**Hand-over after the visit: dancing toy robot cat**

The customer is a consumer brand that sells battery toys through supermarkets and has them built under contract. It wants a bump-and-go robot cat for children from four up. The cat drives about on its own, finds its way off walls and furniture, and dances with its legs, head and tail while a tune plays and lights flash. Volume is 100,000 a year. The shop price is about 20 dollars, so the cat may cost at most 5 dollars ex works, cells excluded.

What they need:

- Travel at 0.15 to 0.3 m/s on hard, smooth floors. Carpet is not required.
- Off a wall within 5 seconds, without help.
- All four legs, the head and the tail move, at 60 to 85 cycles a minute. The head turns at least 15 degrees each way, and each leg swings at least 10.
- 4.5 V from ordinary round household cells; four hours of play from a set.
- At most 200 mm long, 140 wide and 210 high, to suit their shelf carton.
- At most 450 g with cells.
- A child will hold a leg while the cat runs. Nothing may break, and it must dance on when released.
- A hand leaning on its back: 50 N.
- EN 71-1 torque test, 0.34 N m, on legs and head.
- EN IEC 62115: the cells are reached only with a tool, and the fastener must not get lost.
- Gloss white with pink trim. The pack shows the cat's left side, so no screw heads there.

The contract factory assembles by hand with seasonal staff. They asked that the moving parts cannot be timed wrongly without somebody seeing it.

# The design

## What the cat has to do at once

The cat must travel, turn away from walls and move six limbs, and 5 dollars must also pay for sound, lights and assembly. The structure has two hard cases: 50 N on the back, and 0.34 N m at a hip or the neck. The second is severe, since moving the limbs takes only about 7 mN m at the drive.

| Choice | Option | At the brief's limits | Verdict |
|---|---|---|---|
| Travel | Walk on the paws | Sole 64 mm from the hip, swing ±20°: 88 mm a cycle, 0.125 m/s at 85 cycles | too slow |
| | Wheels, legs for show | Speed is free of the dance | chosen |
| Leaving a wall | Second motor and bump switch | 17 g, a second driver stage and a sensor | loses on price |
| | Wheels in a freely turning turret | No sensor, same motor | chosen |
| Cells, three in series | AAA, about 0.8 Ah | 0.8 / 0.32 A = 2.5 h | too short |
| | C, 65 g each | 340 + 3 × 42 = 466 g | too heavy |
| | AA, about 1.8 Ah | 1.8 / 0.32 A = 5.6 h | chosen |

## A turret that turns when it is blocked

One 130-size motor stands upright over the front hips. It could run at about 8,000 rpm on 4.5 V, but the controller holds it at 6,000. The gearing to the wheels is 2.6 × 3.6 × 2 × 1.5 = 28 to 1. Wheels of 16 mm then turn at 214 rpm, which gives 0.18 m/s.

The last shaft before the axle is an upright spindle, and the wheel carrier pivots freely round it. While the wheels can roll, the spindle drives them. When a wall stops them, it carries the whole turret round until the cat can leave.

With half the weight, 1.7 N, on the turret, I estimate these torques:

- **To swing it:** shoulder friction 1.7 N × 0.2 × 3.6 mm, plus one skidding wheel 0.85 N × 0.2 × 11 mm, about 3 mN m.
- **From the motor at the spindle:** 0.7 mN m × 18.7 × 0.6 = 8 mN m.
- **Before the wheels slip:** a rubber tyre (friction 0.8) and a bare wheel (0.2) hold 0.85 N. Over 8 mm and the 1.5 to 1 stage, that is 4.5 mN m at the spindle.

So the right wheel gets a tyre. With two bare wheels the last figure falls to 1.8 mN m, and the wheels would spin at the wall. The left wheel stays bare so that it can skid. Both are pressed on one axle. The rear of the cat rides on two free wheels on struts.

## Six limbs from two cranks

A second gear branch, 2.6 × 3.6 × 3 × 2.85 = 80 to 1, turns a cross shaft at 75 rpm. It carries a crank at each end with a 4.5 mm throw.

- **Front legs:** the crank pin runs in a slot 13 mm from the hip. asin(4.5 / 13) = ±20°.
- **Rear legs:** a side link of 77.7 mm pulls a 21.5 mm arm. asin(4.5 / 21.5) = ±12°.
- **Head:** a ball on the neck post lies in a fork on the left front rocker and turns the head ±18°.
- **Tail:** a finger on the left rear rocker turns it ±20°.

The shaft's two end flats face opposite ways, so the cranks fit only half a turn apart. The front paws pass about 2 mm above the floor at their lowest.

Left to run free, the motor slows at least in step with the voltage. A 112 to 1 branch would then give 71 cycles on fresh cells, but fewer than 60 below 4.5 × 60 / 71 = 3.8 V, or 1.27 V a cell, which alkaline cells reach well before four hours. So the branch is geared faster, and the controller holds the motor at 6,000 rpm for as long as the cells can. It reads the speed from the motor's back-voltage in short pauses.

The wheels need 6,000 × 0.15 / 0.18 = 5,000 rpm, and there the cat still dances at 5,000 / 80 = 62.5 cycles. Unloaded, the motor makes 12,500 / 6 = 2,080 rpm a volt, and I estimate that the load costs 1,600 rpm. So 5,000 rpm takes (5,000 + 1,600) / 2,080 = 3.17 V, or 1.06 V a cell. Four hours draw 4 × 0.32 = 1.28 Ah, after which I expect about 1.1 V from an alkaline cell. That margin is thin and has to be tested. The drops in switch, fuse and transistors still come off it and must be worked out; the wheels may need a ratio below 28 to 1.

## When a child holds a leg

Without relief, a stalled motor would put 2.1 × 80 × 0.6 = 101 mN m on the cranks. I therefore leave the crank gear loose on its shaft and press its six ridges into a notched flange. The spring gives 6.5 N at full lift, and the clutch slips at about 31 mN m. The limbs need 7 and the motor gives 34 at its rated torque, so the clutch slips before the motor stalls. That takes about 0.3 A, under the 0.4 A cut-out, so the cat dances on when released.

The clutch cannot help when a leg is twisted near the crank's dead centre. There 0.34 N m over 11.2 mm puts 30 N on the crank pin. The 4 mm acetal pin sees 30 × 5 / 6.3 = 24 MPa. The nylon shaft sees 32 MPa at its flatted seat, the highest stress that I find in this path. Acetal yields at about 65 MPa, moist nylon at about 45, so the pin holds. The shaft's sharp corner needs a radius, and its notch stress a sum of its own. At the neck, 16 N on the ball gives its 2.2 mm stem about 27 MPa. Stops at each hip, and at the neck and tail posts, catch a hand that pushes past the normal swing.

## Cells in the belly, hand on the back

The three AA cells lie side by side behind the gearbox, in a bay 55 by 45 mm. One moulded box holds the cells, contacts, switch and main board, which saves brackets. The belly door has a captive M2.5 screw, whose thin neck keeps it in the door.

A hand on the back window loads the trunk. At the window's rear end, just behind the rear wheels, these take it and the cat's weight, 50 + 3.3 = 53 N. Each 2 mm steel wheel pin then sees 27 N × 2.2 mm / 0.785 mm³ = 76 MPa, against about 180 MPa for soft C10C. At the front end, 36 N plus 1.7 N of weight goes down through the turret's shoulder: 19 N × 2.5 mm / 0.785 mm³ = 61 MPa in the axle's ends.

## Pieces, materials and processes

At 100,000 a year moulds pay for themselves, so nearly everything is moulded to shape and metal is left to shafts, fixings, contacts and springs.

| Pieces | Material | Process | What it asks of the shape |
|---|---|---|---|
| Trunk, head, legs, struts, door, battery box, gearbox | ABS | injection moulding | walls mostly of 1.2 to 2 mm, 0.6 to 1° draft |
| Rings, paws, caps, nose, inner ears, grille, turret disc | ABS, coloured | injection moulding | colour by piece, no masking |
| Visor, back window | PC, smoked | injection moulding | 1.6 mm, lamps shine through |
| Rear wheels | PP | injection moulding | thin web |
| Pinion, second and crank gears, axle crown, cranks, posts, carrier, turret wheels | acetal | injection moulding | gate stubs clear of running faces |
| Other gears, crank shaft, links, rockers | PA6 | injection moulding | as above |
| Tail | TPE | moulded over its post | eyes in the post to lock it |
| Tyre | rubber | pressed | plain ring |
| Spindle, axle, wheel pins | steel C10C | cold heading | knurls under pressed pieces, not drawn |
| Contact plates | steel DC01, nickel-plated | stamping | flat blank |
| Cell and clutch springs | spring steel | coiling | closed ends |
| Boards | FR4 | etched and placed | two screws each |

Every gear mesh pairs acetal with nylon. Bought parts are the motor, speaker, switch, cells, gear pins, screws, door insert, cable tie and connectors.

## Wires, assembly and service

The main board carries the controller, a 0.75 A resettable fuse and a guard against reversed cells. It also drives the speaker and five LEDs. Of the parts on the boards, only the connectors are in the model yet. The motor leads run over the gearbox roof. The eye wires pass down the hollow neck, where they only twist by 18°.

Gearbox, head, legs and battery box are built on the bench. The inner parts are then laid in the left trunk half, and the right half, with its own legs and link, closes over them. Before that, the crank pin is set to a pointer on the gearbox and the right front leg to its forward stop. The link's funnel catches the pin from up to 2.7 mm off. Five screws enter the trunk from the right. The user opens only the battery door.

## Check against the brief

| Target | Verdict |
|---|---|
| 0.15 to 0.3 m/s | met by calculation at 6,000 rpm, 0.18; 0.15 takes 3.17 V at the motor, not shown after four hours; to be tested as the cells run down |
| Off a wall in 5 s | to be tested; it rests on estimated friction |
| 60 to 85 cycles a minute | met by calculation, 75 at 6,000 rpm and 62.5 at 3.17 V; to be tested as the cells run down |
| Head 15°, legs 10° | met: 18°; 20° front and 12° rear |
| 4.5 V, four hours | 4.5 V met; about 5.6 h estimated, to be tested |
| 200 × 140 × 210 mm | met: about 172 × 121 × 185 |
| 450 g | 340 g estimated, to be weighed |
| Leg held | clutch slips at 31 mN m; wear to be tested |
| 50 N on the back | wheel pins hold by calculation; whole cat to be tested |
| 0.34 N m | crank pin and neck post's stem hold by calculation; notch in the shaft open; to be tested |
| Cells behind a tool, screw kept | met: 2.5 mm thread, 2.2 mm hole |
| No screw heads on the left | met |
| Gloss white, pink trim | colours met; gloss to be tested |
| Timing errors visible | met: opposed flats, pointer and leg stop |
| 5 dollars | not costed, to be priced before moulds are ordered; one motor, no bump sensor and one box for cells, switch and main board serve it |

Weak spots that stay open:

- The wheel branch has no clutch. Its teeth bear a full stall until the board cuts the motor above 0.4 A. Their stress at that stall is still to be calculated.
- The 1.3 mm ribs behind the trunk's walls may leave slight sink marks in the gloss. They should be thinned toward 0.9 mm, 60% of the flank's 1.5 mm.
- The motor shaft is plain, so the pinion holds by its press fit alone. Its grip after creep needs working out at the loosest fit, 0.02 mm.

design.py (build123d, millimetres) builds the pieces and their assembly, and ends with product, the parts list, where each made piece names the folder of its shop programs. Its other words: bodies: what moves as one, the first standing still; joins: how the copies of a body hold; joints: a tree, each at 0 in the pose drawn; flexible: thin and springy; stops: copies that meet at the end of a range; loops: pins that close a linkage; couples: gears, screws, belts and cables; followers: pushed along until they touch; rolls: how it runs on the floor; cables: drawn only; order: each copy with the way it comes from, and how far; show: about six seconds of the product at work; along: threaded on before the wire is fixed; pushed: stays until it is moved on; in_place: wound, tied or threaded where it sits; yearly: how many are made in a year; spec: the ratings, loads, sizes and flows of such a product; turn: leaves its place by turning; drives: what moves each axis; tolerances: datums, sizes and fits that matter, by piece. Part 1 of 4:

FILE: design.py
"""A bump-and-go toy. One motor drives the wheels, four legs, the head and the tail."""

import math
from bisect import bisect
from functools import cache

from build123d import *


# Trunk, leg and gearbox pieces are drawn in side view: x toward the tail, y up, z out to the cat's left.
# Head pieces are drawn in front view: x to the cat's left, y up, z forward from the seam.

# Axes
HIP_HEIGHT = 66
HIP_SPACING = 68
FRONT_HIP, REAR_HIP = (0, HIP_HEIGHT), (HIP_SPACING, HIP_HEIGHT)
NECK_LEAN = 25  # forward; the neck's axis passes through the front hip axis
NECK_SEAM = 41  # from the hip axis
HEAD_PITCH = 5.5  # the head's seam leans back from the neck's axis
TAIL_LEAN = 31  # back; the tail's axis passes through the rear hip axis
TAIL_SEAM = 44
SEAM_GAP = 0.3  # under the head and the tail
FRONT_REST, REAR_REST = 16, -34.5  # hip to knee from the vertical at mid-swing, + toward the tail

# Mouldings: walls, draft and fits
TRUNK_WALL, FLANK_WALL, LIP, LIP_H = 2, 1.5, 1, 1  # the trunk is thicker at its lipped seam than on its flanks
WALL = 1.5  # head, legs, door and turret
THIN = 1.2  # paws, gearbox and battery box
RIB, FACE_RIB = 1.3, 1.1  # thinner behind the glossy face, which would sink
RELIEF_D, RELIEF_WALL = 8.4, 1.1  # round a boss, such a face is thinned from behind
DRAFT = 1
RIB_DRAFT = 0.6
PLAY = 0.2  # on the diameter of a running fit
GAP = 0.15  # round a trapped piece
BACKING = 0.05  # behind a crown gear, where its teeth push it
PRESS, LIGHT_PRESS = 0.05, 0.03  # steel pins in ABS take the lighter one

# Tapping screws 2.6 x 8, 2.6 x 10 in the legs, 1.7 x 6 in the cranks, and washer-head screws 2.2 x 5 on the links
SCREW_D, SCREW_L, LEG_SCREW_L, SCREW_HEAD, SCREW_HEAD_H = 2.6, 8, 10, 4.9, 2.15
PILOT, CLEAR, BOSS_D, WELL_D, WELL_FLOOR = 2.1, 2.9, 5.2, 5.3, 1.5
LINK_SCREW_D, LINK_SCREW_L, LINK_SCREW_HEAD, LINK_PILOT = 2.2, 5, 6.5, 1.75
CRANK_SCREW_D, CRANK_SCREW_L, CRANK_SCREW_HEAD, CRANK_PILOT = 1.7, 6, (3.2, 1.4), 1.35

# The battery door's captive screw (EN IEC 62115), M2.5 x 10 in a brass insert
DOOR_SCREW_D, DOOR_SCREW_L, DOOR_SCREW_HEAD, DOOR_THREAD_L, DOOR_NECK_D, DOOR_HOLE = 2.5, 10, (5, 2.1), 4, 1.8, 2.2
INSERT_D, INSERT_L = 3.5, 4

# Trunk: back and belly lines (x, height) and the plan (x, half width)
CHEST, RUMP = (-36.3, 62), (105.3, 64)
BACK_LINE = [CHEST, (-33.3, 78), (-26, 90.5), (-14, 100.3), (0, 104.3), (13, 102.3), (23, 98.3), (33, 96.2), (44, 98.2), (57, 103.4), (70, 105.7), (82, 103.3), (94, 95), (102, 82), RUMP]
BELLY_LINE = [CHEST, (-35, 50), (-31, 38.5), (-23, 29), (-8, 24), (12, 24.7), (34, 26.2), (55, 26.2), (72, 26.7), (85, 30.3), (96, 39.3), (103, 52), RUMP]
FLANK_LINE = [(CHEST[0], 0), (-33.5, 14.5), (-26, 27.7), (-14, 34), (0, 35.7), (14, 33.4), (26, 29.3), (34, 28), (42, 29.2), (54, 33), (68, 35), (82, 33.5), (94, 27.5), (102, 15.5), (RUMP[0], 0)]
TRUNK_FULLNESS = [(-37, 2.3, 2.1), (0, 2.35, 2.2), (35, 2.25, 2.5), (70, 2.3, 2.35), (106, 2.2, 2.2)]  # x, and the section above and below: 2 is an ellipse
TRUNK_STATIONS = 27
HIP_FLAT = 28.6  # from the middle plane
COLLAR_LINE = [(196, 37.6), (172, 37.3), (150, 37.8), (133, 38.3), (115, 39.2), (97, 40.4), (82, 41.3), (71, 42.4)]  # angle and radius about the front hip
COLLAR_BACK, COLLAR_RUNOUT = (24.5, 94), [(58, 38.5), (40, 26)]
COLLAR_HALF, COLLAR_CROWN, COLLAR_FLANK = 18.2, 2.2, 1.5
COLLAR_U = [(0, 65), (8, 66.5), (14, 71), (18.2, 80), (20, 92)]  # its lower edge in front view: half width, height
BIB_U, BIB_STEP, BIB_BACK = [(0, 74), (7, 75), (12.5, 78.5), (16, 85), (16.5, 92)], 0.8, 11.5
NECK_D = 29.5
TAIL_BOSS_D, TAIL_BOSS_SLOPE, TAIL_BOSS_R, TRUNK_BLEND = 14, 22, 3, 3.5
SKIRT_D, SKIRT_BOTTOM, SKIRT_FLARE = 40.5, 7.5, [(0, 19, 10), (2, 40)]
WINDOW_LINE = [(21.2, 106), (22, 98.5), (23.7, 94), (29, 89.2), (38.5, 85.4), (47.5, 85.1), (58.5, 87), (69, 88.1), (75, 91.8), (78, 99), (78.9, 108)]
WINDOW_BOWL = (30, 15.3)  # the seat is a trough under that line: half width, rise
DOOR_FRONT, DOOR_TOP, DOOR_STEP, DOOR_BEVELS = 24.3, 41, 76, (12, 35)  # the bevel ahead of the step in its seam, and behind it
DOOR_PLAN = [(10, 21.5), (79.5, 21.5), (87.3, 14.5)]  # at the top of its bevel: x, half width
TRUNK_SCREWS = [(93, 86.5), (92.3, 46.5), (7.5, 100), (-29, 75), (14, 26)]

# Hip rings, struts and rear wheels
RING_D, RING_BORE, RING_H, RING_CREST = 52, 40.8, 4, 21.8
RING_GROOVE = [(21.6, 0), (24.5, 0), (24.4, 1), (22.8, 2.2), (21.7, 2.3)]  # in its back: radius, depth
REAR_WHEEL_D, REAR_WHEEL_W, REAR_WHEEL_X, REAR_WHEEL_IN = 16, 4, 73.5, 22.2
STRUT_W, STRUT_T, STRUT_FOOT, STRUT_PANEL = 11, 3.5, 4.8, (6.4, 0.5)
STRUT_TONGUE, STRUT_EYE_D, STRUT_KEEL, STRUT_FLANGE = 1.9, 16, 2.5, 3.4  # the keel is glued into the trunk
RING_PEG_R, RING_PEGS, PEG_D, PEG_L = 23, {"front": (90, 210, 330), "rear": (90, 245, 295)}, 2.4, 3  # two flank the strut
WHEEL_PIN_L, WHEEL_PIN_HEAD = 9, (4.2, 1)

# Legs, about the hip axis with the knee straight below: x, y and corner radius
LEG_IN, LEG_SEAM, THIGH_OUT, SHIN_OUT = 33, 46.3, 58, 59.5
KNEE = (0, -25)
KNEE_CAP_D, KNEE_BOSS_D, KNEE_CAP_SEAT = 10.4, 12.6, 0.2
KNEE_CAP_HOLE = 1.9
THIGH_EDGE, SHIN_EDGE, THIGH_FLARE = 3.8, 3.2, 3
THIGH_SHOULDER, THIGH_SHOULDER_R = 0, 22  # above this height the outer face curves inward
HIP_DISC_D, HIP_DISC_IN, HIP_DISC_RIM, HIP_DISC_CROWN = 40, 31, 33.8, 38
STOP_D, STOP_LUG, STOP_SLACK = 30, 18, 0.7  # inside diameter of the hip stops; degrees of the lug, and of its play at each end
THIGHS = {"front": [(-11.6, 13.3, 5), (12, 13.3, 5), (13, -25, 4.5), (-11.6, -29, 4.5)],
          "rear": [(-12.3, 14.8, 4.5), (11.5, 13, 7), (11.8, -27, 4.5), (-8, -31, 4.5), (-16.3, -20, 6), (-12.3, -2, 20)]}
SHINS = {"front": [(-7, -15.3, 8), (11, -15.3, 9.5), (11, -42, 28), (-5, -59.5, 14), (-24, -56, 4), (-34, -42.5, 4), (-22.5, -29.5, 20), (-10, -26, 4)],
         "rear": [(-9, -15, 9), (5, -15, 10), (24, -30, 40), (31.5, -40, 4.5), (27, -54, 4), (5, -56, 4), (-6.5, -43, 15), (-10.5, -29, 20)]}
CUFFS = {"front": [(-29.5, -32), (-22, -47), (-9, -59.5)], "rear": [(-3, -49.5), (16, -43), (34, -43.8)]}  # the arc where the paw leaves the shin
PAW_PLACES = {"front": ((-36.8, -47.8), -42), "rear": ((-0.6, -57.8), -1)}  # toe, and the instep's lean
PAW_W, PAW_H, PAW_ROUND, PAW_SOLE_R, PAW_SOLE_X = 22.6, 16, 8, 19, 8
TOES, TOE_W, TOE_PITCH, TOE_L, TOE_H = 3, 4.2, 5.2, 8, 0.6  # on the front paws
PAW_EYE, PAW_TANG_W, PAW_TANG_T, LEG_PEG = (15, 22.3), 9, 2.4, (0, 7)

# Head
HEAD_CHIN, HEAD_CROWN, HEAD_HALF = 1.8, 71.5, 40.5
HEAD_FULLNESS = (2, 2.5)
HEAD_ENDS = {1: (38.3, 29, (2.15, 2.3, 2)), -1: (42.3, 32, (2.05, 2.3, 2))}  # face and back: depth, height of the tip, fullness above, below and across
HEAD_STATIONS = 12
HEAD_COLLAR_D = 30.5
EAR = [(2.5, 66, 4), (16, 79.3, 25), (33.7, 83, 7.5), (38, 66, 35), (36.3, 48, 4), (18, 50, 4)]
EAR_FRONT, EAR_EDGE, EAR_FLOOR, EAR_BACK, EAR_ROOT, EAR_BLEND = 5.5, 3, 2.8, 21, (22, 56), 2.5
EAR_HOLLOW = [(12.5, 69), (22, 74.6), (29.8, 77.3), (32, 68), (31.8, 57)]
INNER_EAR, INNER_EAR_T = [(16.6, 70.6), (22.3, 74.2), (29.4, 76.6), (31.4, 68), (31.4, 62), (24.4, 66.6)], 1.1
INNER_EAR_PEG, INNER_EAR_PEG_L = (26.5, 70.5), 2
DISC_AT, DISC_DROOP = (37.8, 27), 11
DISC_PROFILE = [(13.8, -6), (13.8, 2), (13, 2.9), (11.6, 2.9), (11.2, 5), (8.6, 8), (7.6, 8.3)]  # radius, height
DISC_RECESS_D, DISC_RECESS_FLOOR, DISC_BAR_W, DISC_BAR_TIP = 13.6, 6, 5, 3.6
VISOR_LINE = [(0, 59), (7.2, 63.5), (15.4, 65.9), (24.3, 65.1), (33.2, 59), (38.1, 47.7), (37.3, 36.6), (28.3, 28.8), (17.2, 26.7), (7.5, 28.7), (0, 30.1)]
VISOR_PLANE, VISOR_APEX = 25, (0, 42, -35)  # the seat is a cone through that line
VISOR_PROUD, VISOR_HALF = 0.3, 34.3
NOSE_AT, NOSE_SIZE, NOSE_H, NOSE_SEAT = 20, (11.4, 8), 1.9, 0.5
MUZZLE_SIZE, MUZZLE_TOP, MUZZLE_DROOP = (13.4, 10), 39.2, 13
WHISKERS, WHISKER_W, WHISKER_H = [[(8, 20.8), (18.5, 18.8), (28.3, 18)], [(8, 16.8), (17.5, 13.6), (24.3, 10.8)]], 1.4, 0.6
HEAD_SCREWS = [((17.8, 61), 0), ((18.5, 13), 10)]  # each side: place, and where the bosses meet

# Tail, along x from its pivot: x, height of the middle, half height, half width
TAIL_ROWS = [(5.5, 2.5, 2.4, 2.8), (1, 3.7, 3.5, 3.5), (-6, 5.3, 3.5, 3.6), (-19, 7.5, 2.8, 3), (-33, 8, 2, 2.2), (-45, 6.8, 1.4, 1.5), (-56.5, 4.4, 0.9, 1)]
TAIL_ROOT_D = 6.2

# Chest grille
GRILLE_AT, GRILLE_DROOP = (-34, 42.4), 18
GRILLE_SIZE, GRILLE_R = (32, 22), 34
GRILLE_SLOTS, GRILLE_SLOT_W, GRILLE_PITCH = (18, 24, 18), 1.7, 5
GRILLE_FLANGE, GRILLE_EAR, SPEAKER_SEAT = (-9.7, -8.4), 18.5, -10.5
WINDOW_T, WINDOW_TAB_W, WINDOW_TAB_T = 1.6, 10, 1.4
WINDOW_TABS = [(21.8, 17.5, 94.2), (78.9, 83, 98)]  # x of the root and of the tip, and height

# Inside the head
VISOR_T, VISOR_POSTS, VISOR_POST_D = 1.6, [((0, 34.5), 27), ((0, 52), 22.5)], 5
EYE, EYE_D = (18, 43), 15
EYE_BOARD, EYE_BOARD_FACE, EYE_POST_X, EYE_PADS = (50, 12), 13.6, 7.2, (2, -3)
NECK_TUBE_D, NECK_BORE, NECK_FOOT, NECK_RIB, NECK_FLANGE_D = 11, 7, 24.5, 33.7, 16
NECK_ARM_T, TIE_POST, TIE_POST_Y, TIE_RISE = (2.2, 3.4), (2.2, 9), 5, 6
NECK_LUG, NECK_STOP_X, NECK_SLACK = (11.5, 4), 9.5, 1  # reach and width; degrees from the end of the swing to the stop
NECK_KEY, NECK_KEY_AT, NECK_KEY_RIB_X = (16, 18.4, 3.4, 1.6), 5.3, 7.4  # length, width, thickness at the middle and at the ends

# Gears, module 0.5 and 0.6 in the turret: teeth of each wheel and of the pinion on it
MODULE, TURRET_MODULE, BACKLASH = 0.5, 0.6, 0.12
PINION, FIRST, SECOND, THIRD, CRANK_GEAR = 10, (26, 10), (36, 12), (36, 13), 37
SPINDLE_CROWN, SPINDLE_PINION, AXLE_CROWN = 24, 10, 15
CROWN_FACE, CROWN_DISC = (0.2, 1), 1.3  # a crown's teeth reach so far inside and outside its pitch circle
SHAFT_D, GEAR_BORE, HUB_D, PINION_L, SPINDLE_PINION_L, PIN_L = 2, 2.15, 3.8, 4.5, 5, 24
PINION_BAND = (-0.04, 0.03)  # the motor's shaft is plain, so the pinion's bore grips it at both of its limits
PIN_SPARE = 0.6  # in the left seats: an ISO 2338 pin may be 0.5 longer, and must not hold the halves apart
BORE_FLOOR = 1  # of a blind bore: the shaft is pressed down onto it
GEAR_END = 9.8  # the gears' left ends
FIRST_HUB_D, FIRST_HUB, SECOND_FACES, THIRD_FACES, CRANK_GEAR_FACES = 3.5, -1.6, (0.3, 7.5), (-0.9, 4.7, 7.1), (-2.6, -0.1, 2.3)
SECOND_AT, FIRST_BEARING = (0, 49), 22
GATE_FLAT, GATE_NOTCH = 0.3, (80, 0.6)  # room for a gate's stub: a flat on a crown's rim, and the degrees and depth of a notch in a hub's end

# Slip clutch between the crank gear and its shaft
CLUTCH_D, CLUTCH_T, CLUTCH_HUB_D = 9.6, 1.9, 6.8
CLUTCH_DOGS, DOG_H, DOG_TOP, DOG_RAMP, DOG_ENDS = 6, 0.5, 0.6, 30, (3.3, 4.7)
CLUTCH_SPRING = dict(wire=0.6, outer=6.2, active_coils=3, free_length=8.1)
CRANK_SHAFT_D, CRANK_SHAFT_END, CRANK_SEAT_D, CRANK_FLAT = 4.7, 12.5, 4.4, 0.5

# Gearbox; its gears, clutch and the turret's pivot are greased
CASE_FOOT, CASE_ROOF = 21.7, 91.8
CASE = [(-6.5, CASE_FOOT, 2), (6.5, CASE_FOOT, 2), (7.5, 26.4, 2), (16.5, 34.5, 4), (21.2, 45, 4), (21.2, CASE_ROOF, 2), (0.8, CASE_ROOF, 3), (-18.3, 82.3, 9), (-25.2, 74.5, 9), (-25.2, 63, 9),
        (-15.7, 42), (-16.3, 34.5, 4)]
CASE_HALF, CASE_PEGS, CASE_PEG_D, CASE_GUSSET, CASE_LEDGE = 11.9, [(0, 42), (16, 60)], 4, 21, 8.5
CASE_SCREWS = [(-8.8, 38.7), (10.5, 38.7), (-1.8, 80)]
TURRET_RIB, SPINDLE_RIB, MOTOR_RIBS, MOTOR_RISE = 35, 38.5, (69.6, 80), 11.8  # the rise leaves room for a motor shaft up to 10 long
MOTOR_PINION_AT, MOTOR_TAG_Y = 2.4, 6.6

# Motor, 130 size
DC_MOTOR_D = 20.1  # can diameter
DC_MOTOR_FLATS = [15.1]  # thickness over the can's flats; none if it is round
DC_MOTOR_BODY = 25  # length of the can and its end cap
DC_MOTOR_CAP = 5  # length of the end cap
DC_MOTOR_TABS = 3  # length of the terminals behind it
DC_MOTOR_SHAFT = 2  # shaft diameter, round
DC_MOTOR_SHAFT_L = 9  # shaft's end from the front
DC_MOTOR_BOSS = 6.1  # boss round the shaft, diameter
DC_MOTOR_BOSS_H = 1.6  # boss height
DC_MOTOR_REAR_BOSS = (10, 2)  # on the end cap of a standard 130 motor: diameter and height
DC_MOTOR_SCREWS = []  # threads in the front from the middle, along x; none if it is clamped
DC_MOTOR_THREAD = 0  # their thread
DC_MOTOR_VENTS = []  # cooling windows in the can, height; none if closed

# Cranks and links
CRANK_REACH, CRANK_BEARING, THROW = 13, 165, 4.5
CRANK_ANGLE = CRANK_BEARING + 90  # of the left pin; the right one is opposite
CRANK_D, CRANK_JOURNAL_D, CRANK_FACES, CRANK_PIN_D, CRANK_TIP = 13.2, 7, (8.6, 13.1, 15.5, 24.3), 4, (1.4, 2.8)
LINK_FACES, LINK_W, LINK_EYE, REAR_ARM, REAR_PIN_D = (15.7, 18.5, 23.5), 4.4, 2, 21.5, 4.4
LINK_SLEEVE_D, LINK_FUNNEL, LINK_FLOAT = 6.4, (6.8, 1.5), 0.1
ROCKER_FACES, ROCKER_HUB_D, ROCKER_SEAT, ROCKER_RAIL = (18.8, 22.2, 25.4), 9.6, 21.1, 2.4
JOURNAL_D, SQUARE, BUSH_D, BUSH_FACES, SHOULDER_D = 8, 5.2, 11.4, (25.5, 30.85), 14  # the bush leaves each leg 0.25 of end float
BALL_D, BALL_OUT, BALL_UP, FORK_REACH = 4, 20.8, 17.4, 19.5
FINGER_D, FINGER_UP, FINGER_END, FINGER_FIN, TAIL_ARM, PRONG_D = 3, 16.5, 13.5, (2.4, 7), 10, 2.2
TAIL_POST_D, TAIL_POST_FOOT, TAIL_FORK_T, TAIL_RIB, TAIL_FLUTE = 5, 20.5, 2.3, 24, (1.6, 0.9)
TAIL_LUG, TAIL_STOP_X, TAIL_SLACK = (12, 4), 9.6, 1.5  # reach and width; degrees from the end of the swing to the stop
TAIL_STEM, TAIL_BLADE, TAIL_BLADE_AT, TAIL_BLADE_LEAN, TAIL_EYES = (4, 2.4), (4.2, 2.6), (-2.2, 4.4), 13, (3, 2, 3.6)  # the eyes: count, diameter, pitch

# Turret
TURRET_D, TURRET_FLOOR, WHEEL_D = 34.5, 2.6, 16
TURRET_TOP, PIVOT_D, PIVOT_TIP_D, PIVOT_BORE, THRUST_D, TURRET_SCREW_X = 20.5, 6, 5, 3, 8.5, 11.5
WHEEL_IN, WHEEL_W, WHEEL_HUB_L, RIM_D, RIM_FLANGE, TYRE_BORE = 9.1, 4, 5, 12.6, 0.9, 12.3
SPINDLE_L, AXLE_D, AXLE_COLLAR, AXLE_RIB = 33, 2.5, (3.6, 1), 1.4

# Battery bay for three AA cells (IEC LR6, 14.5 x 50.5), switch, boards and speaker
CELL_D, CELL_L, CELL_PITCH, CELL_HEIGHT = 14.3, 50.3, 14.7, 43.5
BAY_X, BAY_HALF, BAY_ROOF, BAY_SIDE, BAY_END = (24.7, 79.7), 22.5, 51, 45, 38.5
BAY_RIBS, DOOR_RIBS, DOOR_SCREW, DOOR_SEAT, DOOR_TONGUE = (33, 73), (38, 66), (85.5, 5), 33.4, (22, 28, 10)
PLATE_T, PLATE_W, PLATE_H, PLATE_LIP, TAG, TAG_HOLE = 0.5, 11.5, 12, 0.85, (3.4, 5, 1.2), (0, 3.2)  # the lip is lower than the shortest pip, 1
PLATE_BARB, PLATE_BARB_PITCH = 0.4, 4
CELL_SPRING = dict(wire=0.5, outer=4.8, active_coils=3, free_length=6)
SWITCH_AT, SWITCH_HOOK = (84.3, -5.4), (0.9, 4, 0.35)  # each hook: thickness, width and catch
SWITCH_WALL, SWITCH_WINDOW, SHELF = (1.8, 3.3), 6, (88.2, (-13, 9.5))  # each end wall: thickness and height
SWITCH, SWITCH_LEVER, SWITCH_TRAVEL, SWITCH_PITCH, SWITCH_PIN_L = (8.5, 3.7, 3.5), (2, 1.5, 5), 2, 2.5, 3.2
BOARD, BOARD_T, BOARD_R, BOARD_X, BOARD_HEIGHT, BOARD_POST_X = (46, 32), 1, 2, 52, 58.5, 19
SOCKETS = {"supply": (10, -11.5), "motor": (-15, 11.5), "speaker": (-15, -11.5), "eyes": (-5, -11.5)}  # JST PH, 2 ways
SOCKET, PLUG_H, WIRE_PITCH, WIRE_D = (5.9, 4.5, 6), 8, 2, 1.1

# Cable tie on the eye wires
CABLE_TIE_BUNDLE = 3.6  # diameter of the bundle that it is drawn round
CABLE_TIE_W = 2.5  # strap width
CABLE_TIE_T = 1  # strap thickness
CABLE_TIE_HEAD_L = 5  # head length, along the strap
CABLE_TIE_HEAD_W = 4.7  # width over all, across the head or its screw eye
CABLE_TIE_HEAD_H = 3.6  # head height, outward from the bundle
CABLE_TIE_HOLE = 0  # screw hole in the eye, 0 without one
CABLE_TIE_EYE_T = 0  # thickness of the eye, 0 without one

# Speaker
SPEAKER_D = 28  # outside diameter
SPEAKER_H = 5  # depth over all
SPEAKER_RIM = 2  # width of the gasket on the rim
SPEAKER_RIM_H = 0.6  # gasket thickness
SPEAKER_TRAY = 2.6  # basket depth, rim to floor
SPEAKER_FLOOR = 22  # diameter of the basket's floor
SPEAKER_CUP = 13.5  # magnet cup diameter
SPEAKER_VENT = 2.2  # vents in the floor


def sin(angle):
    return math.sin(math.radians(angle))


def cos(angle):
    return math.cos(math.radians(angle))


def tan(angle):
    return math.tan(math.radians(angle))


def polar(radius, angle, centre=(0, 0)):
    return centre[0] + radius * cos(angle), centre[1] + radius * sin(angle)


def bearing(a, b):
    return math.degrees(math.atan2(b[1] - a[1], b[0] - a[0]))


def meet(a, ra, b, rb):
    """The point ra from a and rb from b that lies to the left of the line from a to b."""
    d = math.dist(a, b)
    return polar(ra, bearing(a, b) + math.degrees(math.acos((ra * ra + d * d - rb * rb) / (2 * ra * d))), a)


def rod(d, z0, z1, at=(0, 0), draft=0):
    """A round along z, d across at z0, narrowing by draft toward z1."""
    plane, length = Plane((*at, z0), x_dir=(cos(37), sin(37), 0), z_dir=(0, 0, z1 - z0)), abs(z1 - z0)
    return Solid.make_cone(d / 2, d / 2 - length * tan(draft), length, plane) if draft else Solid.make_cylinder(d / 2, length, plane)


def block(xs, ys, zs):
    return Solid.make_box(*(abs(b - a) for a, b in (xs, ys, zs)), Plane((min(xs), min(ys), min(zs))))


def outline(corners, inset=0):
    """A flat polygon; a corner's third number is its radius. inset moves every side inward."""
    points = [Vector(*c[:2]) for c in corners]
    hand = math.copysign(1, sum(a.cross(b).Z for a, b in zip(points, points[1:] + points[:1])))
    runs = []
    for k, corner in enumerate(corners):
        come, go = (points[k] - points[k - 1]).normalized(), (points[(k + 1) % len(points)] - points[k]).normalized()
        tip = points[k] + Vector(0, 0, hand).cross(come + go) * (inset / (1 + come.dot(go)))
        radius = sum(corner[2:]) and corner[2] - inset * math.copysign(1, hand * come.cross(go).Z)
        half = come.get_angle(go) / 2
        runs.append([tip - come * radius * tan(half), tip + (go - come).normalized() * radius * (1 / cos(half) - 1), tip + go * radius * tan(half)] if radius > 0 else [tip])
    edges = []
    for run, following in zip(runs, runs[1:] + runs[:1]):
        edges += [Edge.make_three_point_arc(*run)] if len(run) > 1 else []
        edges.append(Edge.make_line(run[-1], following[0]))
    return Face(Wire(edges))


def prism(corners, z0, z1, draft=0, inset=0):
    """The polygon drawn from z0 to z1, narrowing by draft."""
    face = outline(corners, inset).moved(Pos(0, 0, z0))
    if not draft:
        return Solid.extrude(face, (0, 0, z1 - z0))
    return Solid.make_loft([face.outer_wire(), outline(corners, inset + abs(z1 - z0) * tan(draft)).outer_wire().moved(Pos(0, 0, z1))], ruled=True)


def rib(a, b, z0, z1, thick=RIB, draft=RIB_DRAFT):
    """A wall from a to b in plan, thick at its free edge z0 and growing toward its root z1."""
    side = bearing(a, b) + 90
    return prism([polar(thick / 2, side, a), polar(thick / 2, side, b), polar(-thick / 2, side, b), polar(-thick / 2, side, a)], z0, z1, -draft)


def turned(profile):
    """A polygon of (radius, z) revolved about z."""
    return Solid.revolve(Plane((0, 0, 0), x_dir=(cos(37), sin(37), 0), z_dir=(sin(37), -cos(37), 0)) * outline(profile), 360, Axis.Z)


def sector(inner_d, outer_d, start, end, z0, z1):
    """A part of a flat ring, between two angles."""
    section = Plane((0, 0, 0), x_dir=(cos(start), sin(start), 0), z_dir=(sin(start), -cos(start), 0)) * outline([(inner_d / 2, z0), (outer_d / 2, z0), (outer_d / 2, z1), (inner_d / 2, z1)])
    return Solid.revolve(section, end - start, Axis.Z)


def shifted(points, inset):
    """The row of points moved to its right by inset."""
    ways = [(Vector(points[min(k + 1, len(points) - 1)]) - Vector(points[max(k - 1, 0)])).normalized() for k in range(len(points))]
    return [(x + inset * w.Y, y - inset * w.X) for (x, y), w in zip(points, ways)]


def curve(points, inset=0, count=60):
    """Close points on the spline through the given ones, moved to its right by inset."""
    spline = Edge.make_spline([Vector(*p) for p in points])
    return shifted([tuple(spline.position_at(k / count))[:2] for k in range(count + 1)], inset)


def arch(points, inset):
    """As curve, for a line that is upright at both its ends."""
    middle, reach = (points[0][0] + points[-1][0]) / 2, (points[-1][0] - points[0][0]) / 2
    unrolled = curve([(math.degrees(math.acos(round((middle - x) / reach, 9))), y) for x, y in points], count=360)
    return shifted([(middle - reach * cos(angle), y) for angle, y in unrolled], inset)


def height_at(points, x):
    k = min(max(bisect(points, (x,)), 1), len(points) - 1)
    (x0, y0), (x1, y1) = points[k - 1], points[k]
    return y0 + (y1 - y0) * (x - x0) / (x1 - x0)


def oval(half, low, high, fullness, start=0):
    """A closed section, 2 x half wide from low to high; fullness (above, below) 2 is an ellipse."""
    points = []
    for angle in (start + 22.5 * k for k in range(16)):
        n = fullness[sin(angle) < 0]
        reach = (abs(cos(angle)) ** n + abs(sin(angle)) ** n) ** (-1 / n)
        points.append(Vector(half * reach * cos(angle), (low + high) / 2 + (high - low) / 2 * reach * sin(angle)))
    return Wire([Edge.make_spline(points, periodic=True, parameters=list(range(17)))])


def spoke(centre, angle, distance=0):
    """The plane square to a line of the side view that leaves centre at angle; its y points to the cat's right."""
    return Plane((*polar(distance, angle, centre), 0), x_dir=(sin(angle), -cos(angle), 0), z_dir=(cos(angle), sin(angle), 0))


def flipped(part):
    """The right-hand twin of a piece drawn in side view."""
    return part.mirror(Plane.XY)


def pitch(*teeth, module=MODULE):
    """The pitch radius of a gear, or the centre distance of two."""
    return module * sum(teeth) / 2


CRANK_AT = polar(CRANK_REACH, CRANK_BEARING, FRONT_HIP)
FIRST_AT = polar(pitch(FIRST[1], SECOND[0]), FIRST_BEARING, SECOND_AT)
THIRD_AT = meet(SECOND_AT, pitch(SECOND[1], THIRD[0]), CRANK_AT, pitch(THIRD[1], CRANK_GEAR))
MOTOR_AT = (FIRST_AT[0], FIRST_AT[1] + MOTOR_RISE)
CRANK_RATIO = FIRST[0] / PINION * SECOND[0] / FIRST[1] * THIRD[0] / SECOND[1] * CRANK_GEAR / THIRD[1]
LINK_L = math.sqrt(math.dist(CRANK_AT, REAR_HIP) ** 2 - REAR_ARM ** 2)
REAR_ARM_BEARING = bearing(REAR_HIP, meet(CRANK_AT, LINK_L, REAR_HIP, REAR_ARM))
CRANK_PINS = {side: polar(side * THROW, CRANK_ANGLE, CRANK_AT) for side in (1, -1)}  # 1 is the left side
REAR_PINS = {side: meet(pin, LINK_L, REAR_HIP, REAR_ARM) for side, pin in CRANK_PINS.items()}
FRONT_SWING = {side: bearing(FRONT_HIP, pin) % 360 - CRANK_BEARING for side, pin in CRANK_PINS.items()}
REAR_SWING = {side: bearing(REAR_HIP, pin) - REAR_ARM_BEARING for side, pin in REAR_PINS.items()}
HEAD_TURN = -math.degrees(math.asin(BALL_UP * tan(FRONT_SWING[1]) / BALL_OUT))
TAIL_TURN = math.degrees(math.asin(FINGER_UP * sin(REAR_SWING[1]) / TAIL_ARM))
FRONT_REACH, REAR_REACH = (math.degrees(math.asin(THROW / arm)) for arm in (CRANK_REACH, REAR_ARM))
HEAD_STOP = math.degrees(math.asin(BALL_UP * tan(FRONT_REACH) / BALL_OUT)) + NECK_SLACK
TAIL_STOP = math.degrees(math.asin(FINGER_UP * sin(REAR_REACH) / TAIL_ARM)) + TAIL_SLACK
RESTS = {"front": FRONT_REST, "rear": REAR_REST}
STRUT_L = math.dist(REAR_HIP, (REAR_WHEEL_X, REAR_WHEEL_D / 2))
STRUT_LEAN = bearing(REAR_HIP, (REAR_WHEEL_X, REAR_WHEEL_D / 2)) + 90
AXLE_HEIGHT = WHEEL_D / 2
CROWN_TOP = SECOND_AT[1] - pitch(SECOND[1])  # the spindle crown's pitch plane
CROWN_ROOT = 1.25  # modules from a crown's pitch plane down to its face
SPINDLE_FOOT = CROWN_TOP - CROWN_ROOT * MODULE - BORE_FLOOR - SPINDLE_L
SPINDLE_PINION_TOP = SPINDLE_FOOT - BORE_FLOOR + SPINDLE_PINION_L
AXLE_CROWN_Y = pitch(SPINDLE_PINION, module=TURRET_MODULE)  # its pitch plane, to the right of the spindle
AXLE_WALL = WHEEL_IN - PLAY - AXLE_RIB / 2
AXLE_END = WHEEL_IN + WHEEL_HUB_L - BORE_FLOOR
CLUTCH_SPRING_L = CRANK_FACES[0] + CRANK_GEAR_FACES[0]
CRANK_SCREW_SEAT = CRANK_SHAFT_END + THIN
CELL_SPRING_L = BAY_X[1] - BAY_X[0] - 2 * PLATE_T - CELL_L
SHELF_TOP = BAY_END + RIB
INSERT_TOP = DOOR_SEAT + DOOR_SCREW_L
DOOR_ROOT = DOOR_FRONT + PLAY + 0.1
NECK_TOP = NECK_SEAM + NECK_KEY_AT + NECK_KEY[2] / 2 + 0.5
SWITCH_PLACE = Plane((*SWITCH_AT, BAY_END), x_dir=(0, -1, 0), z_dir=(0, 0, -1)).location
SIDE = Plane.XZ.location  # from side view to the product's frame


# ---------------------------------------------------------------- outer forms; inset gives the same form so far inside
NECK_PLANE, TAIL_PLANE = spoke(FRONT_HIP, 90 + NECK_LEAN), spoke(REAR_HIP, 90 - TAIL_LEAN)
GRILLE_PLANE = spoke(GRILLE_AT, 180 + GRILLE_DROOP)
FLANK_SHARE = FLANK_WALL / TRUNK_WALL
FRONT_VIEW = Plane((0, 0, 0), x_dir=(0, 0, 1), z_dir=(-1, 0, 0))
PLAN_VIEW = Plane((0, 0, 0), x_dir=(1, 0, 0), z_dir=(0, 1, 0))


@cache
def trunk_hull(inset, flank_share=1):
    back, belly, flank = arch(BACK_LINE, inset), arch(BELLY_LINE, -inset), arch(FLANK_LINE, flank_share * inset)
    above, below = (curve([(row[0], row[k]) for row in TRUNK_FULLNESS]) for k in (1, 2))
    middle, reach = (CHEST[0] + RUMP[0]) / 2, (RUMP[0] - CHEST[0]) / 2 - inset
    sections = []
    for k in range(TRUNK_STATIONS):
        x = middle - reach * cos(2.5 + 175 * k / (TRUNK_STATIONS - 1))
        sections.append(FRONT_VIEW.offset(-x) * oval(height_at(flank, x), height_at(belly, x), height_at(back, x), (height_at(above, x), height_at(below, x)), 180))
    return Solid.make_loft(sections)


def collar_section(z, drop, inset):
    line = [Vector(*polar(radius - drop, angle, FRONT_HIP), z) for angle, radius in COLLAR_LINE]
    lean = 0.1 * abs(z)  # draft on its back face
    line[-1] -= Vector(inset + lean, 0, 0)
    corners = [line[-1], Vector(COLLAR_BACK[0] - 1.5 * inset - lean, COLLAR_BACK[1], z), Vector(*FRONT_HIP, z), line[0]]
    return Wire([Edge.make_spline(line), *(Edge.make_line(a, b) for a, b in zip(corners, corners[1:]))])


def collar_crown(inset):
    wide = 1.5 * COLLAR_HALF
    return Solid.make_loft([collar_section(z, inset + COLLAR_CROWN * (z / COLLAR_HALF) ** 2, inset) for z in (-wide, 0, wide)])


def u_section(line, x, grow=1, inset=0):
    """A U in front view, grown about its top and closed above the back."""
    top = line[-1][1]
    right = [Vector((w - inset * w / line[-1][0]) * grow, top + (y - top) * (1 - inset / (top - line[0][1])) * grow) for w, y in line]
    left = [Vector(-p.X, p.Y) for p in right[:0:-1]]
    corners = [right[-1], right[-1] + Vector(0, 30), left[0] + Vector(0, 30), left[0]]
    return FRONT_VIEW.offset(-x) * Wire([Edge.make_spline(left + right), *(Edge.make_line(a, b) for a, b in zip(corners, corners[1:]))])


def collar(inset):
    """The raised plate round the neck: crowned, with a sloping flank and a U-shaped lower edge."""
    sections = []
    for z in (-6, COLLAR_HALF + 7):
        drop = COLLAR_CROWN + (z - COLLAR_HALF) * COLLAR_FLANK + inset * math.hypot(1, COLLAR_FLANK)
        line = [Vector(*polar(radius - drop, angle, FRONT_HIP), z) for angle, radius in [(215, COLLAR_LINE[0][1]), *COLLAR_LINE[1:], *COLLAR_RUNOUT]]
        heel = Vector(FRONT_HIP[0] + 8, FRONT_HIP[1] - 12, z)
        sections.append(Wire([Edge.make_spline(line), Edge.make_line(line[-1], heel), Edge.make_line(heel, line[0])]))
    with BuildPart() as plate:
        add(collar_crown(inset))
        add(Solid.make_loft(sections, ruled=True), mode=Mode.INTERSECT)
        add(Solid.make_loft([u_section(COLLAR_U, CHEST[0] - 3, 0.92, inset), u_section(COLLAR_U, CHEST[0] + 70, 2.8, inset)], ruled=True), mode=Mode.INTERSECT)
    return plate.part


def blend(builder, radius):
    """Rounds the crease that the last feature left, up to the seam."""
    fillet([e for e in builder.edges(Select.NEW) if e.geom_type == GeomType.BSPLINE and e.bounding_box().size.Z > 0.01], radius)


@cache
def trunk_body(inset):
    """The left half of the trunk; with an inset it runs a little past the seam."""
    tip = TAIL_SEAM - SEAM_GAP - inset
    radius, skirt, right = TAIL_BOSS_D / 2 - 0.65 * inset, SKIRT_D / 2 - inset, block((-60, 130), (0, 130), (-3.5 * bool(inset), -60))
    with BuildPart() as form:
        add(trunk_hull(inset, FLANK_SHARE) - right)
        for feature in (TAIL_PLANE * turned([(0, tip), (radius, tip, max(TAIL_BOSS_R - inset, 0.5)), (radius + 10 * tan(TAIL_BOSS_SLOPE), tip - 10), (0, tip - 10)]),
                        PLAN_VIEW * turned([(0, SKIRT_BOTTOM - inset), (skirt, SKIRT_BOTTOM - inset), *((skirt + r, *rest) for r, *rest in SKIRT_FLARE), (0, SKIRT_FLARE[-1][1])])):
            add(feature - right)
            if not inset:
                blend(form, TRUNK_BLEND)
        add(collar(inset) - right)
        if not inset:
            add((collar_crown(-BIB_STEP) & Solid.make_loft([u_section(BIB_U, CHEST[0] - 3), u_section(BIB_U, BIB_BACK)], ruled=True)) - right)
        add(NECK_PLANE * Pos(0, 0, NECK_SEAM - SEAM_GAP - inset) * Rot(RIB_DRAFT, 0, 0) * rod(NECK_D - 2 * inset, 0, -16) - right)
    return form.part


@cache
def trunk_form(inset):
    with BuildPart() as form:
        add(trunk_body(inset))
        for hip in FRONT_HIP, REAR_HIP:  # a flat seat for each ring
            add(rod(RING_D + 5 - 2.4 * inset, HIP_FLAT - 4.5, HIP_FLAT + 1, hip, 32))
            add(rod(RING_D + 0.4 + 2 * inset, HIP_FLAT - FLANK_SHARE * inset, 45, hip, -20), mode=Mode.SUBTRACT)
    return form.part


def window_cut(inset=0):
    (half, rise), sections = WINDOW_BOWL, []
    for side in (-1, 0, 1):
        line = [Vector(x, y + abs(side) * rise, side * half) for x, y in curve(WINDOW_LINE, -inset, count=24)]
        corners = [line[-1], line[-1] + Vector(0, 25), line[0] + Vector(0, 25), line[0]]
        sections.append(Wire([Edge.make_spline(line), *(Edge.make_line(a, b) for a, b in zip(corners, corners[1:]))]))
    return Solid.make_loft(sections)


def door_cut(inset=0):
    ahead, behind = (prism(DOOR_PLAN + [(x, -w) for x, w in DOOR_PLAN[::-1]], DOOR_TOP, 22, -bevel, inset) for bevel in DOOR_BEVELS)
    front, step = DOOR_FRONT + 40 * tan(DRAFT), DOOR_STEP + inset
    ahead &= prism([(DOOR_FRONT, 0), (front, -40), (step + inset, -40), (step + inset, 40), (front, 40)], 20, 50, inset=inset)
    return PLAN_VIEW * (ahead + (behind & block((step, 120), (-40, 40), (20, 50))))


@cache
def head_hull(end, inset):
    """The face (end 1) or the back of the head (-1), from 5 to 6 behind the seam to its tip."""
    depth, tip, fullness = HEAD_ENDS[end]
    sections = []
    for k in range(-1, HEAD_STATIONS):
        along = sin(88.5 * k / (HEAD_STATIONS - 1))
        above, below, across = ((1 - abs(along) ** n) ** (1 / n) for n in fullness)
        section = oval((HEAD_HALF - inset) * across, tip - (tip - HEAD_CHIN - inset) * below, tip + (HEAD_CROWN - inset - tip) * above, HEAD_FULLNESS, 90)
        sections.append(section.moved(Pos(0, 0, end * (depth - inset) * along)))
    return Solid.make_loft(sections)


def both_sides(part):
    return [part, part.mirror(Plane.YZ)]


def ear(end, inset):
    if end < 0:  # its back swells out of the head
        sections = []
        for along in (-0.1, 0.15, 0.4, 0.6, 0.8, 0.95):
            size = 1 - 0.12 * along - 0.85 * along * abs(along)
            shape = [(EAR_ROOT[0] + (x - EAR_ROOT[0]) * size, EAR_ROOT[1] + (y - EAR_ROOT[1]) * size, r * size) for x, y, r in EAR]
            sections.append(outline(shape, inset * size).outer_wire().moved(Pos(0, 0, -along * (EAR_BACK - 1.9 * inset))))
        return Solid.make_loft(sections)
    if inset:
        return prism(EAR, -2, EAR_FLOOR - 0.7 * inset, inset=inset)
    with BuildPart() as rim:
        extrude(outline(EAR).moved(Pos(0, 0, -2)), EAR_FRONT + 2, dir=(0, 0, 1))
        fillet(rim.edges().group_by(Axis.Z)[-1], EAR_EDGE)
        add(ear_leaf(EAR_HOLLOW + [(20, 60)], EAR_FLOOR, EAR_FRONT + 1), mode=Mode.SUBTRACT)
    return rim.part


def ear_leaf(points, z0, z1):
    """A triangle with curved sides: corner, middle of a side, corner, and so on."""
    p = [Vector(*q, z0) for q in points + points[:1]]
    return Solid.extrude(Face(Wire([Edge.make_three_point_arc(*p[k:k + 3]) for k in (0, 2, 4)])), (0, 0, z1 - z0))


DISC_PLANE = spoke(DISC_AT, -DISC_DROOP)
HEAD_NECK = Plane((0, 0, 0), x_dir=(0, sin(HEAD_PITCH), -cos(HEAD_PITCH)), z_dir=(0, cos(HEAD_PITCH), sin(HEAD_PITCH)))  # the neck's axis in the head


def side_disc(end, inset):
    (radius, root), top, place = DISC_PROFILE[0], DISC_PROFILE[-1][1], DISC_PLANE.location * Rot(end * DRAFT, 0, 0)
    if inset:
        floor = DISC_RECESS_FLOOR - inset
        return place * turned([(0, root), (radius - inset, root), (radius - inset, 0.5), (DISC_PROFILE[4][0] - inset - 0.3, 1.5), (DISC_PROFILE[4][0] - inset - 0.5, floor), (0, floor)])
    return place * turned([(0, root), *DISC_PROFILE[:4], (*DISC_PROFILE[4], 4), (*DISC_PROFILE[5], 1.5), DISC_PROFILE[6], (0, top)])


def disc_recess(end):
    """Its floor falls toward the seam, for draft."""
    return DISC_PLANE * Pos(0, 0, DISC_RECESS_FLOOR) * Rot(-end * DRAFT, 0, 0) * rod(DISC_RECESS_D, 0, 6, draft=-8)


@cache
def head_form(end, inset):
    half = block((-60, 60), (-10, 100), (-end * bool(inset), end * 60))
    with BuildPart() as form:
        add(head_hull(end, inset) & half)
        add(both_sides(ear(end, inset) & half))
        if inset:
            floor, radius = 1.3 + inset * (0.8 - 0.25 * end), HEAD_COLLAR_D / 2 - inset - 0.5
            add(PLAN_VIEW * turned([(0, floor), (2, floor), (radius, floor + 0.3), (radius, 12), (0, 12)]) & half)
        else:
            blend(form, EAR_BLEND)
            add(HEAD_NECK * rod(HEAD_COLLAR_D, 0, 10) & half)
        add(both_sides(side_disc(end, inset) & half))
    return form.part


def visor_cut(grow=0):
    """The two lobes."""
    apex, sections = Vector(VISOR_APEX), []
    for z in (8, 44):
        half = [apex + (Vector(*p, VISOR_PLANE) - apex) * ((z - apex.Z) / (VISOR_PLANE - apex.Z)) for p in curve(VISOR_LINE, -grow, 14)]
        half[0].X = half[-1].X = 0
        sections.append(Wire([Edge.make_spline(half + [Vector(-p.X, p.Y, p.Z) for p in half[-2::-1]])]))
    return Solid.make_loft(sections, ruled=True)


def cuff_cut(kind, inset=0):
    """All that lies beyond the shin's lower edge."""
    arc, sections = [Vector(p) for p in CUFFS[kind]], []
    out = Vector(0, 0, -1).cross(arc[2] - arc[0]).normalized()
    for rise in (-25, 25):
        a, b, c = (p - out * (inset + rise * tan(DRAFT)) + Vector(0, 0, LEG_SEAM + rise) for p in arc)
        corners = [c, c + (c - a) * 0.3 + out * 25, a + (a - c) * 0.3 + out * 25, a]
        sections.append(Wire([Edge.make_three_point_arc(a, b, c), *(Edge.make_line(p, q) for p, q in zip(corners, corners[1:]))]))
    return Solid.make_loft(sections, ruled=True)


def pad(corners, z0, z1, taper, edge, inset):
    """A leg's outline drawn from z0 to z1, its edge at z1 rounded."""
    with BuildPart() as body:
        extrude(outline(corners, inset).moved(Pos(0, 0, z0)), abs(z1 - z0), dir=(0, 0, z1 - z0), taper=taper)
        if edge:
            fillet(body.faces().filter_by(Plane.XY).sort_by(Axis.Z)[-1 if z1 > z0 else 0].edges(), edge)
    return body.part


@cache
def outer_leg_form(kind, inset):
    seam = LEG_SEAM - bool(inset)
    top, radius = THIGH_OUT - inset, THIGH_SHOULDER_R - inset
    with BuildPart() as form:
        add(pad(THIGHS[kind], seam, top + 2, DRAFT, 0, inset))
        add(Plane.YZ * prism([(-40, top), (THIGH_SHOULDER + radius, top, radius), (THIGH_SHOULDER + radius, 20), (-40, 20)], -30, 30), mode=Mode.INTERSECT)
        crest = form.faces().sort_by(Axis.Z)[-1].edges().sort_by(Axis.Y)[-1]
        fillet([e for e in form.edges() if e.bounding_box().min.Z > seam + 2 and e != crest], THIGH_EDGE - inset)
        add(pad(SHINS[kind], seam, SHIN_OUT - inset, DRAFT, SHIN_EDGE - inset, inset) - cuff_cut(kind, inset))
    return form.part


@cache
def inner_leg_form(kind, inset):
    """Its walls flare toward the hip disc, so that one half of the mould forms both their faces."""
    with BuildPart() as form:
        if inset:
            add(pad(THIGHS[kind], LEG_SEAM + 1, LEG_IN + inset, DRAFT, 1, inset))
            add(pad(SHINS[kind], LEG_SEAM + 1, LEG_IN + inset, DRAFT, SHIN_EDGE - inset, inset) - cuff_cut(kind, inset))
        else:
            add(pad(THIGHS[kind], LEG_SEAM, LEG_IN, -THIGH_FLARE, HIP_DISC_RIM - LEG_IN, 0))
            add(pad(SHINS[kind], LEG_SEAM, LEG_IN, -DRAFT, SHIN_EDGE, 0) - cuff_cut(kind))
            with BuildSketch(Plane.XZ):
                with BuildLine():
                    TangentArc((0, HIP_DISC_CROWN), (HIP_DISC_D / 2, HIP_DISC_RIM + 0.2), tangent=(1, 0))
                    Polyline((HIP_DISC_D / 2, HIP_DISC_RIM + 0.2), (HIP_DISC_D / 2, HIP_DISC_IN), (0, HIP_DISC_IN), (0, HIP_DISC_CROWN))
                make_face()
            revolve(axis=Axis.Z)
    return form.part


def paw_sole(inset):
    return rod(2 * (PAW_SOLE_R - inset), -20, 20, (PAW_SOLE_X, math.sqrt(PAW_SOLE_R ** 2 - PAW_SOLE_X ** 2)))


@cache
def paw_form(inset, high=PAW_H):
    """The toe is at the origin, the instep runs up y and the width lies along z."""
    half, heel = PAW_W / 2 - inset, PAW_SOLE_X + PAW_SOLE_R
    with BuildPart() as form:
        add(PLAN_VIEW * prism([(inset, half, PAW_ROUND - inset), (heel + 3, half), (heel + 3, -half), (inset, -half, PAW_ROUND - inset)], high, -5, RIB_DRAFT))
        add(paw_sole(inset), mode=Mode.INTERSECT)
    return form.part


def paw_place(kind):
    toe, lean = PAW_PLACES[kind]
    return Pos(*toe, LEG_SEAM) * Rot(0, 0, lean)


def tail_form():
    return Solid.make_loft([Plane((x, 0, z), x_dir=(0, 1, 0), z_dir=(1, 0, 0)) * oval(wide, -high, high, (2, 2), 90) for x, z, high, wide in TAIL_ROWS])


# ---------------------------------------------------------------- trunk
STRUT_PLACE = Pos(*REAR_HIP) * Rot(0, 0, STRUT_LEAN)


def boss(at, z0, z1, d=BOSS_D, bore=PILOT):
    """A screw boss, d across at its free end z0."""
    return rod(d, z0, z1, at, -RIB_DRAFT) - rod(bore, z0, z1, at, RIB_DRAFT)


def well_post(at, z0, z1):
    return rod(WELL_D + 2 * RIB, z0, z1, at, -RIB_DRAFT)


def well(at, z0, z1, hole=CLEAR):
    """The screw's hole from z0, and the well for its head out to z1."""
    way = math.copysign(1, z1 - z0)
    return rod(hole, z0 - way, z0 + way * 2 * WELL_FLOOR, at) + rod(WELL_D, z0 + way * WELL_FLOOR, z1, at, -RIB_DRAFT)


def relief(at, hull):
    """What is taken out of a glossy wall round a boss, up to hull."""
    return rod(RELIEF_D, 0, 45, at, RIB_DRAFT) & hull


def cross_rib(plane, along, ends):
    """A rib square to the axis of plane, from the seam out to the wall."""
    a, b = (tuple(plane.from_local_coords((x, 0, along)))[:2] for x in ends)
    return rib(a, b, 0, 40)


def stop_rib(plane, x, ends, lug, angle):
    """A rib beside the axis of plane; a lug meets its edge when it has turned by angle."""
    a, b = (tuple(plane.from_local_coords((x, 0, along)))[:2] for along in ends)
    return rib(a, b, (abs(x) + THIN / 2) * tan(angle) + lug[1] / 2 / cos(angle), 40, THIN)

def case_mount(at):
    """A tube for a peg of the gearbox, with a gusset above and below."""
    ends = [outline(centred(at, size)).outer_wire().moved(Pos(0, 0, z)) for size, z in (((RIB, CASE_PEG_D + 1.5), CASE_HALF + 2), ((RIB + 0.3, CASE_GUSSET), HIP_FLAT))]
    tube = boss(at, CASE_HALF + 0.1, 40, CASE_PEG_D + 2 * RIB, CASE_PEG_D + 0.1)
    return tube + (Solid.make_loft(ends, ruled=True) - rod(CASE_PEG_D + 1, CASE_HALF, 40, at))


def grille_oval(z0, z1, grow=0, draft=0):
    ends = [Wire([Edge.make_ellipse(GRILLE_SIZE[1] / 2 + g, GRILLE_SIZE[0] / 2 + g, Plane.XY.offset(z))]) for z, g in ((z0, grow), (z1, grow - abs(z1 - z0) * tan(draft)))]
    return Solid.make_loft(ends, ruled=True)


def window_tab(root, tip, low, grow=0):
    """A foot at one end of the window, which reaches under the trunk's wall."""
    way, half, top = math.copysign(1, root - tip), WINDOW_TAB_W / 2 + grow, low + WINDOW_TAB_T
    corners = [(tip, low), (root + way * 1.6, low), (root + way * 2.1, low + 8), (root + way * 0.1, low + 8), (root, top), (tip, top)]
    return prism(corners, -half, half, inset=-grow)


def seam_face(inset):
    half = trunk_body(inset) & block((-60, 130), (SKIRT_BOTTOM + inset, 130), (0, 1))
    return half.faces().filter_by(Plane.XY).sort_by(Axis.Z)[0]


def trunk_fittings():
    """What stands on the inside of both halves."""
    ribs = [rod(BUSH_D + 0.6, BUSH_FACES[0], 40, hip, -DRAFT) for hip in (FRONT_HIP, REAR_HIP)]
    ribs += [case_mount(at) for at in CASE_PEGS]
    x, y = TRUNK_SCREWS[2]
    ribs.append(rib((x, CASE_ROOF), (x, y - 2), CASE_LEDGE, 40))  # a hand on the shoulders bears on the gearbox's roof
    ribs.append(STRUT_PLACE * prism(centred((0, -RING_D / 2 + 6), (STRUT_W + 3.5, 27), 1), HIP_FLAT - STRUT_KEEL - FLANK_WALL - 0.1, 40, -RIB_DRAFT))
    ribs += [cross_rib(NECK_PLANE, NECK_RIB, (-NECK_D / 2, NECK_STOP_X + 1)), cross_rib(TAIL_PLANE, TAIL_RIB, (-4.5, TAIL_STOP_X + 0.3))]
    ribs += [stop_rib(NECK_PLANE, way * NECK_STOP_X, (NECK_RIB, NECK_SEAM), NECK_LUG, HEAD_STOP) for way in (1, -1)]
    ribs.append(stop_rib(TAIL_PLANE, TAIL_STOP_X, (TAIL_POST_FOOT, TAIL_RIB), TAIL_LUG, TAIL_STOP))
    bay = block((BAY_X[0] - THIN - 0.25, BAY_X[1] + THIN + 0.25), (BAY_SIDE, BAY_ROOF + THIN + 0.1), (-1, BAY_HALF + THIN + 0.2))
    bay += block(BAY_X, (BAY_END - 2, BAY_SIDE), (-1, BAY_HALF + 0.1))
    ribs += [rib((x, BAY_END), (x, BAY_ROOF + 5), BAY_HALF - 3, 40) - bay for x in BAY_RIBS]
    ribs += [rib((x - 5, BAY_ROOF - 2), (x + 5, BAY_ROOF - 2), BAY_HALF - 3, 40) - bay for x in BAY_X]
    ribs += [prism(centred(((root + 2 * tip) / 3, low + WINDOW_TAB_T + 5), (RIB, 9.8)), 0, 30, -RIB_DRAFT) for root, tip, low in WINDOW_TABS]
    for z in (GRILLE_FLANGE[0] - RIB / 2 - GAP, GRILLE_FLANGE[1] + RIB / 2 + GAP):
        a, b = (tuple(GRILLE_PLANE.from_local_coords((x, 0, z)))[:2] for x in (-4, 4))
        ribs.append(rib(a, b, GRILLE_SIZE[0] / 2 + 0.5, 30))
    return ribs


def trunk_openings():
    """The notches that open toward the seam."""
    return [window_cut(), door_cut(), GRILLE_PLANE * grille_oval(GRILLE_FLANGE[1], 5, GAP + 0.05),
            NECK_PLANE * rod(NECK_TUBE_D + PLAY, NECK_RIB - 2, NECK_SEAM + 2),
            TAIL_PLANE * rod(TAIL_POST_D + PLAY, TAIL_RIB - 2, TAIL_SEAM + 2)]


def trunk_lip():
    """It stops short of the grille, the neck and the tail."""
    stops = [(GRILLE_PLANE, GRILLE_SIZE[1], -8), (NECK_PLANE, NECK_TUBE_D, NECK_RIB), (TAIL_PLANE, TAIL_POST_D, TAIL_RIB)]
    return Solid.extrude(seam_face(LIP), (0, 0, -LIP_H)) - [plane * block((-d / 2 - 0.6, d / 2 + 0.6), (-1, 3), (start, start + 25)) for plane, d, start in stops]


def hip_land(reach):
    """The hip disc's rim bears on this ring when a leg is pushed sideways; its two ends stop the leg's lug."""
    gap, heights = STOP_LUG / 2 + reach + STOP_SLACK, (HIP_FLAT - 0.5, BUSH_FACES[1])
    return sector(STOP_D, HIP_DISC_D, 90 + gap, 450 - gap, *heights) - sector(STOP_D - 1, HIP_DISC_D - 2 * WALL, 101 + gap, 439 - gap, *heights)


def trunk_half(screwed):
    """The half that the screws pass through, or the one that they go into."""
    with BuildPart() as room:
        add(trunk_form(TRUNK_WALL))
        if not screwed:  # the bosses that stand on the flank
            add([relief(at, trunk_hull(RELIEF_WALL / FLANK_SHARE, FLANK_SHARE)) for at in TRUNK_SCREWS if min(math.dist(at, hip) for hip in (FRONT_HIP, REAR_HIP)) < RING_D / 2 + 7])
        add(trunk_fittings(), mode=Mode.SUBTRACT)
        for at in TRUNK_SCREWS:
            out = bearing(FRONT_HIP if at[0] < HIP_SPACING / 2 else REAR_HIP, at) if at[1] > BAY_END else -15
            add(well_post(at, 0, 40) if screwed else boss(at, 0, 40), mode=Mode.SUBTRACT)
            add(rib(polar(2, out, at), polar(9, out, at), LIP_H + 0.5, 30), mode=Mode.SUBTRACT)
    with BuildPart() as half:
        add(trunk_form(0))
        if not screwed:
            add(trunk_lip())
        add(room.part, mode=Mode.SUBTRACT)
        if screwed:
            add(Solid.extrude((seam_face(LIP - 0.1) - seam_face(TRUNK_WALL + 0.5)).face().moved(Pos(0, 0, -1)), (0, 0, LIP_H + 1.2)), mode=Mode.SUBTRACT)
            add([well(at, 0, 40) for at in TRUNK_SCREWS], mode=Mode.SUBTRACT)
        add(trunk_openings(), mode=Mode.SUBTRACT)
        add([window_tab(*tab, GAP) for tab in WINDOW_TABS], mode=Mode.SUBTRACT)
        add(Pos(0, SKIRT_BOTTOM + 0.05) * Rot(-RIB_DRAFT, 0, 0) * block((-25, 25), (0, -5), (-3, 25)), mode=Mode.SUBTRACT)  # draft on the skirt's edge
        add([Pos(*FRONT_HIP) * hip_land(FRONT_REACH), Pos(*REAR_HIP) * hip_land(REAR_REACH)])
        add(STRUT_PLACE * block((-STRUT_W / 2 - GAP, STRUT_W / 2 + GAP), (-STRUT_EYE_D / 2, -40), (HIP_FLAT - STRUT_KEEL - 0.1, 40)), mode=Mode.SUBTRACT)
        add([rod(BUSH_D, HIP_FLAT - 1, BUSH_FACES[1], hip) for hip in (FRONT_HIP, REAR_HIP)])
        for hip, lean, pegs in zip((FRONT_HIP, REAR_HIP), (0, STRUT_LEAN), RING_PEGS.values()):
            add([rod(JOURNAL_D + PLAY + 0.05, BUSH_FACES[1], 20, hip, RIB_DRAFT), *(rod(PEG_D + 0.1, 25, 32, polar(RING_PEG_R, a + lean, hip)) for a in pegs)], mode=Mode.SUBTRACT)
    return half.part


def make_trunk_left():
    return trunk_half(False)


def make_trunk_right():
    return flipped(trunk_half(True))
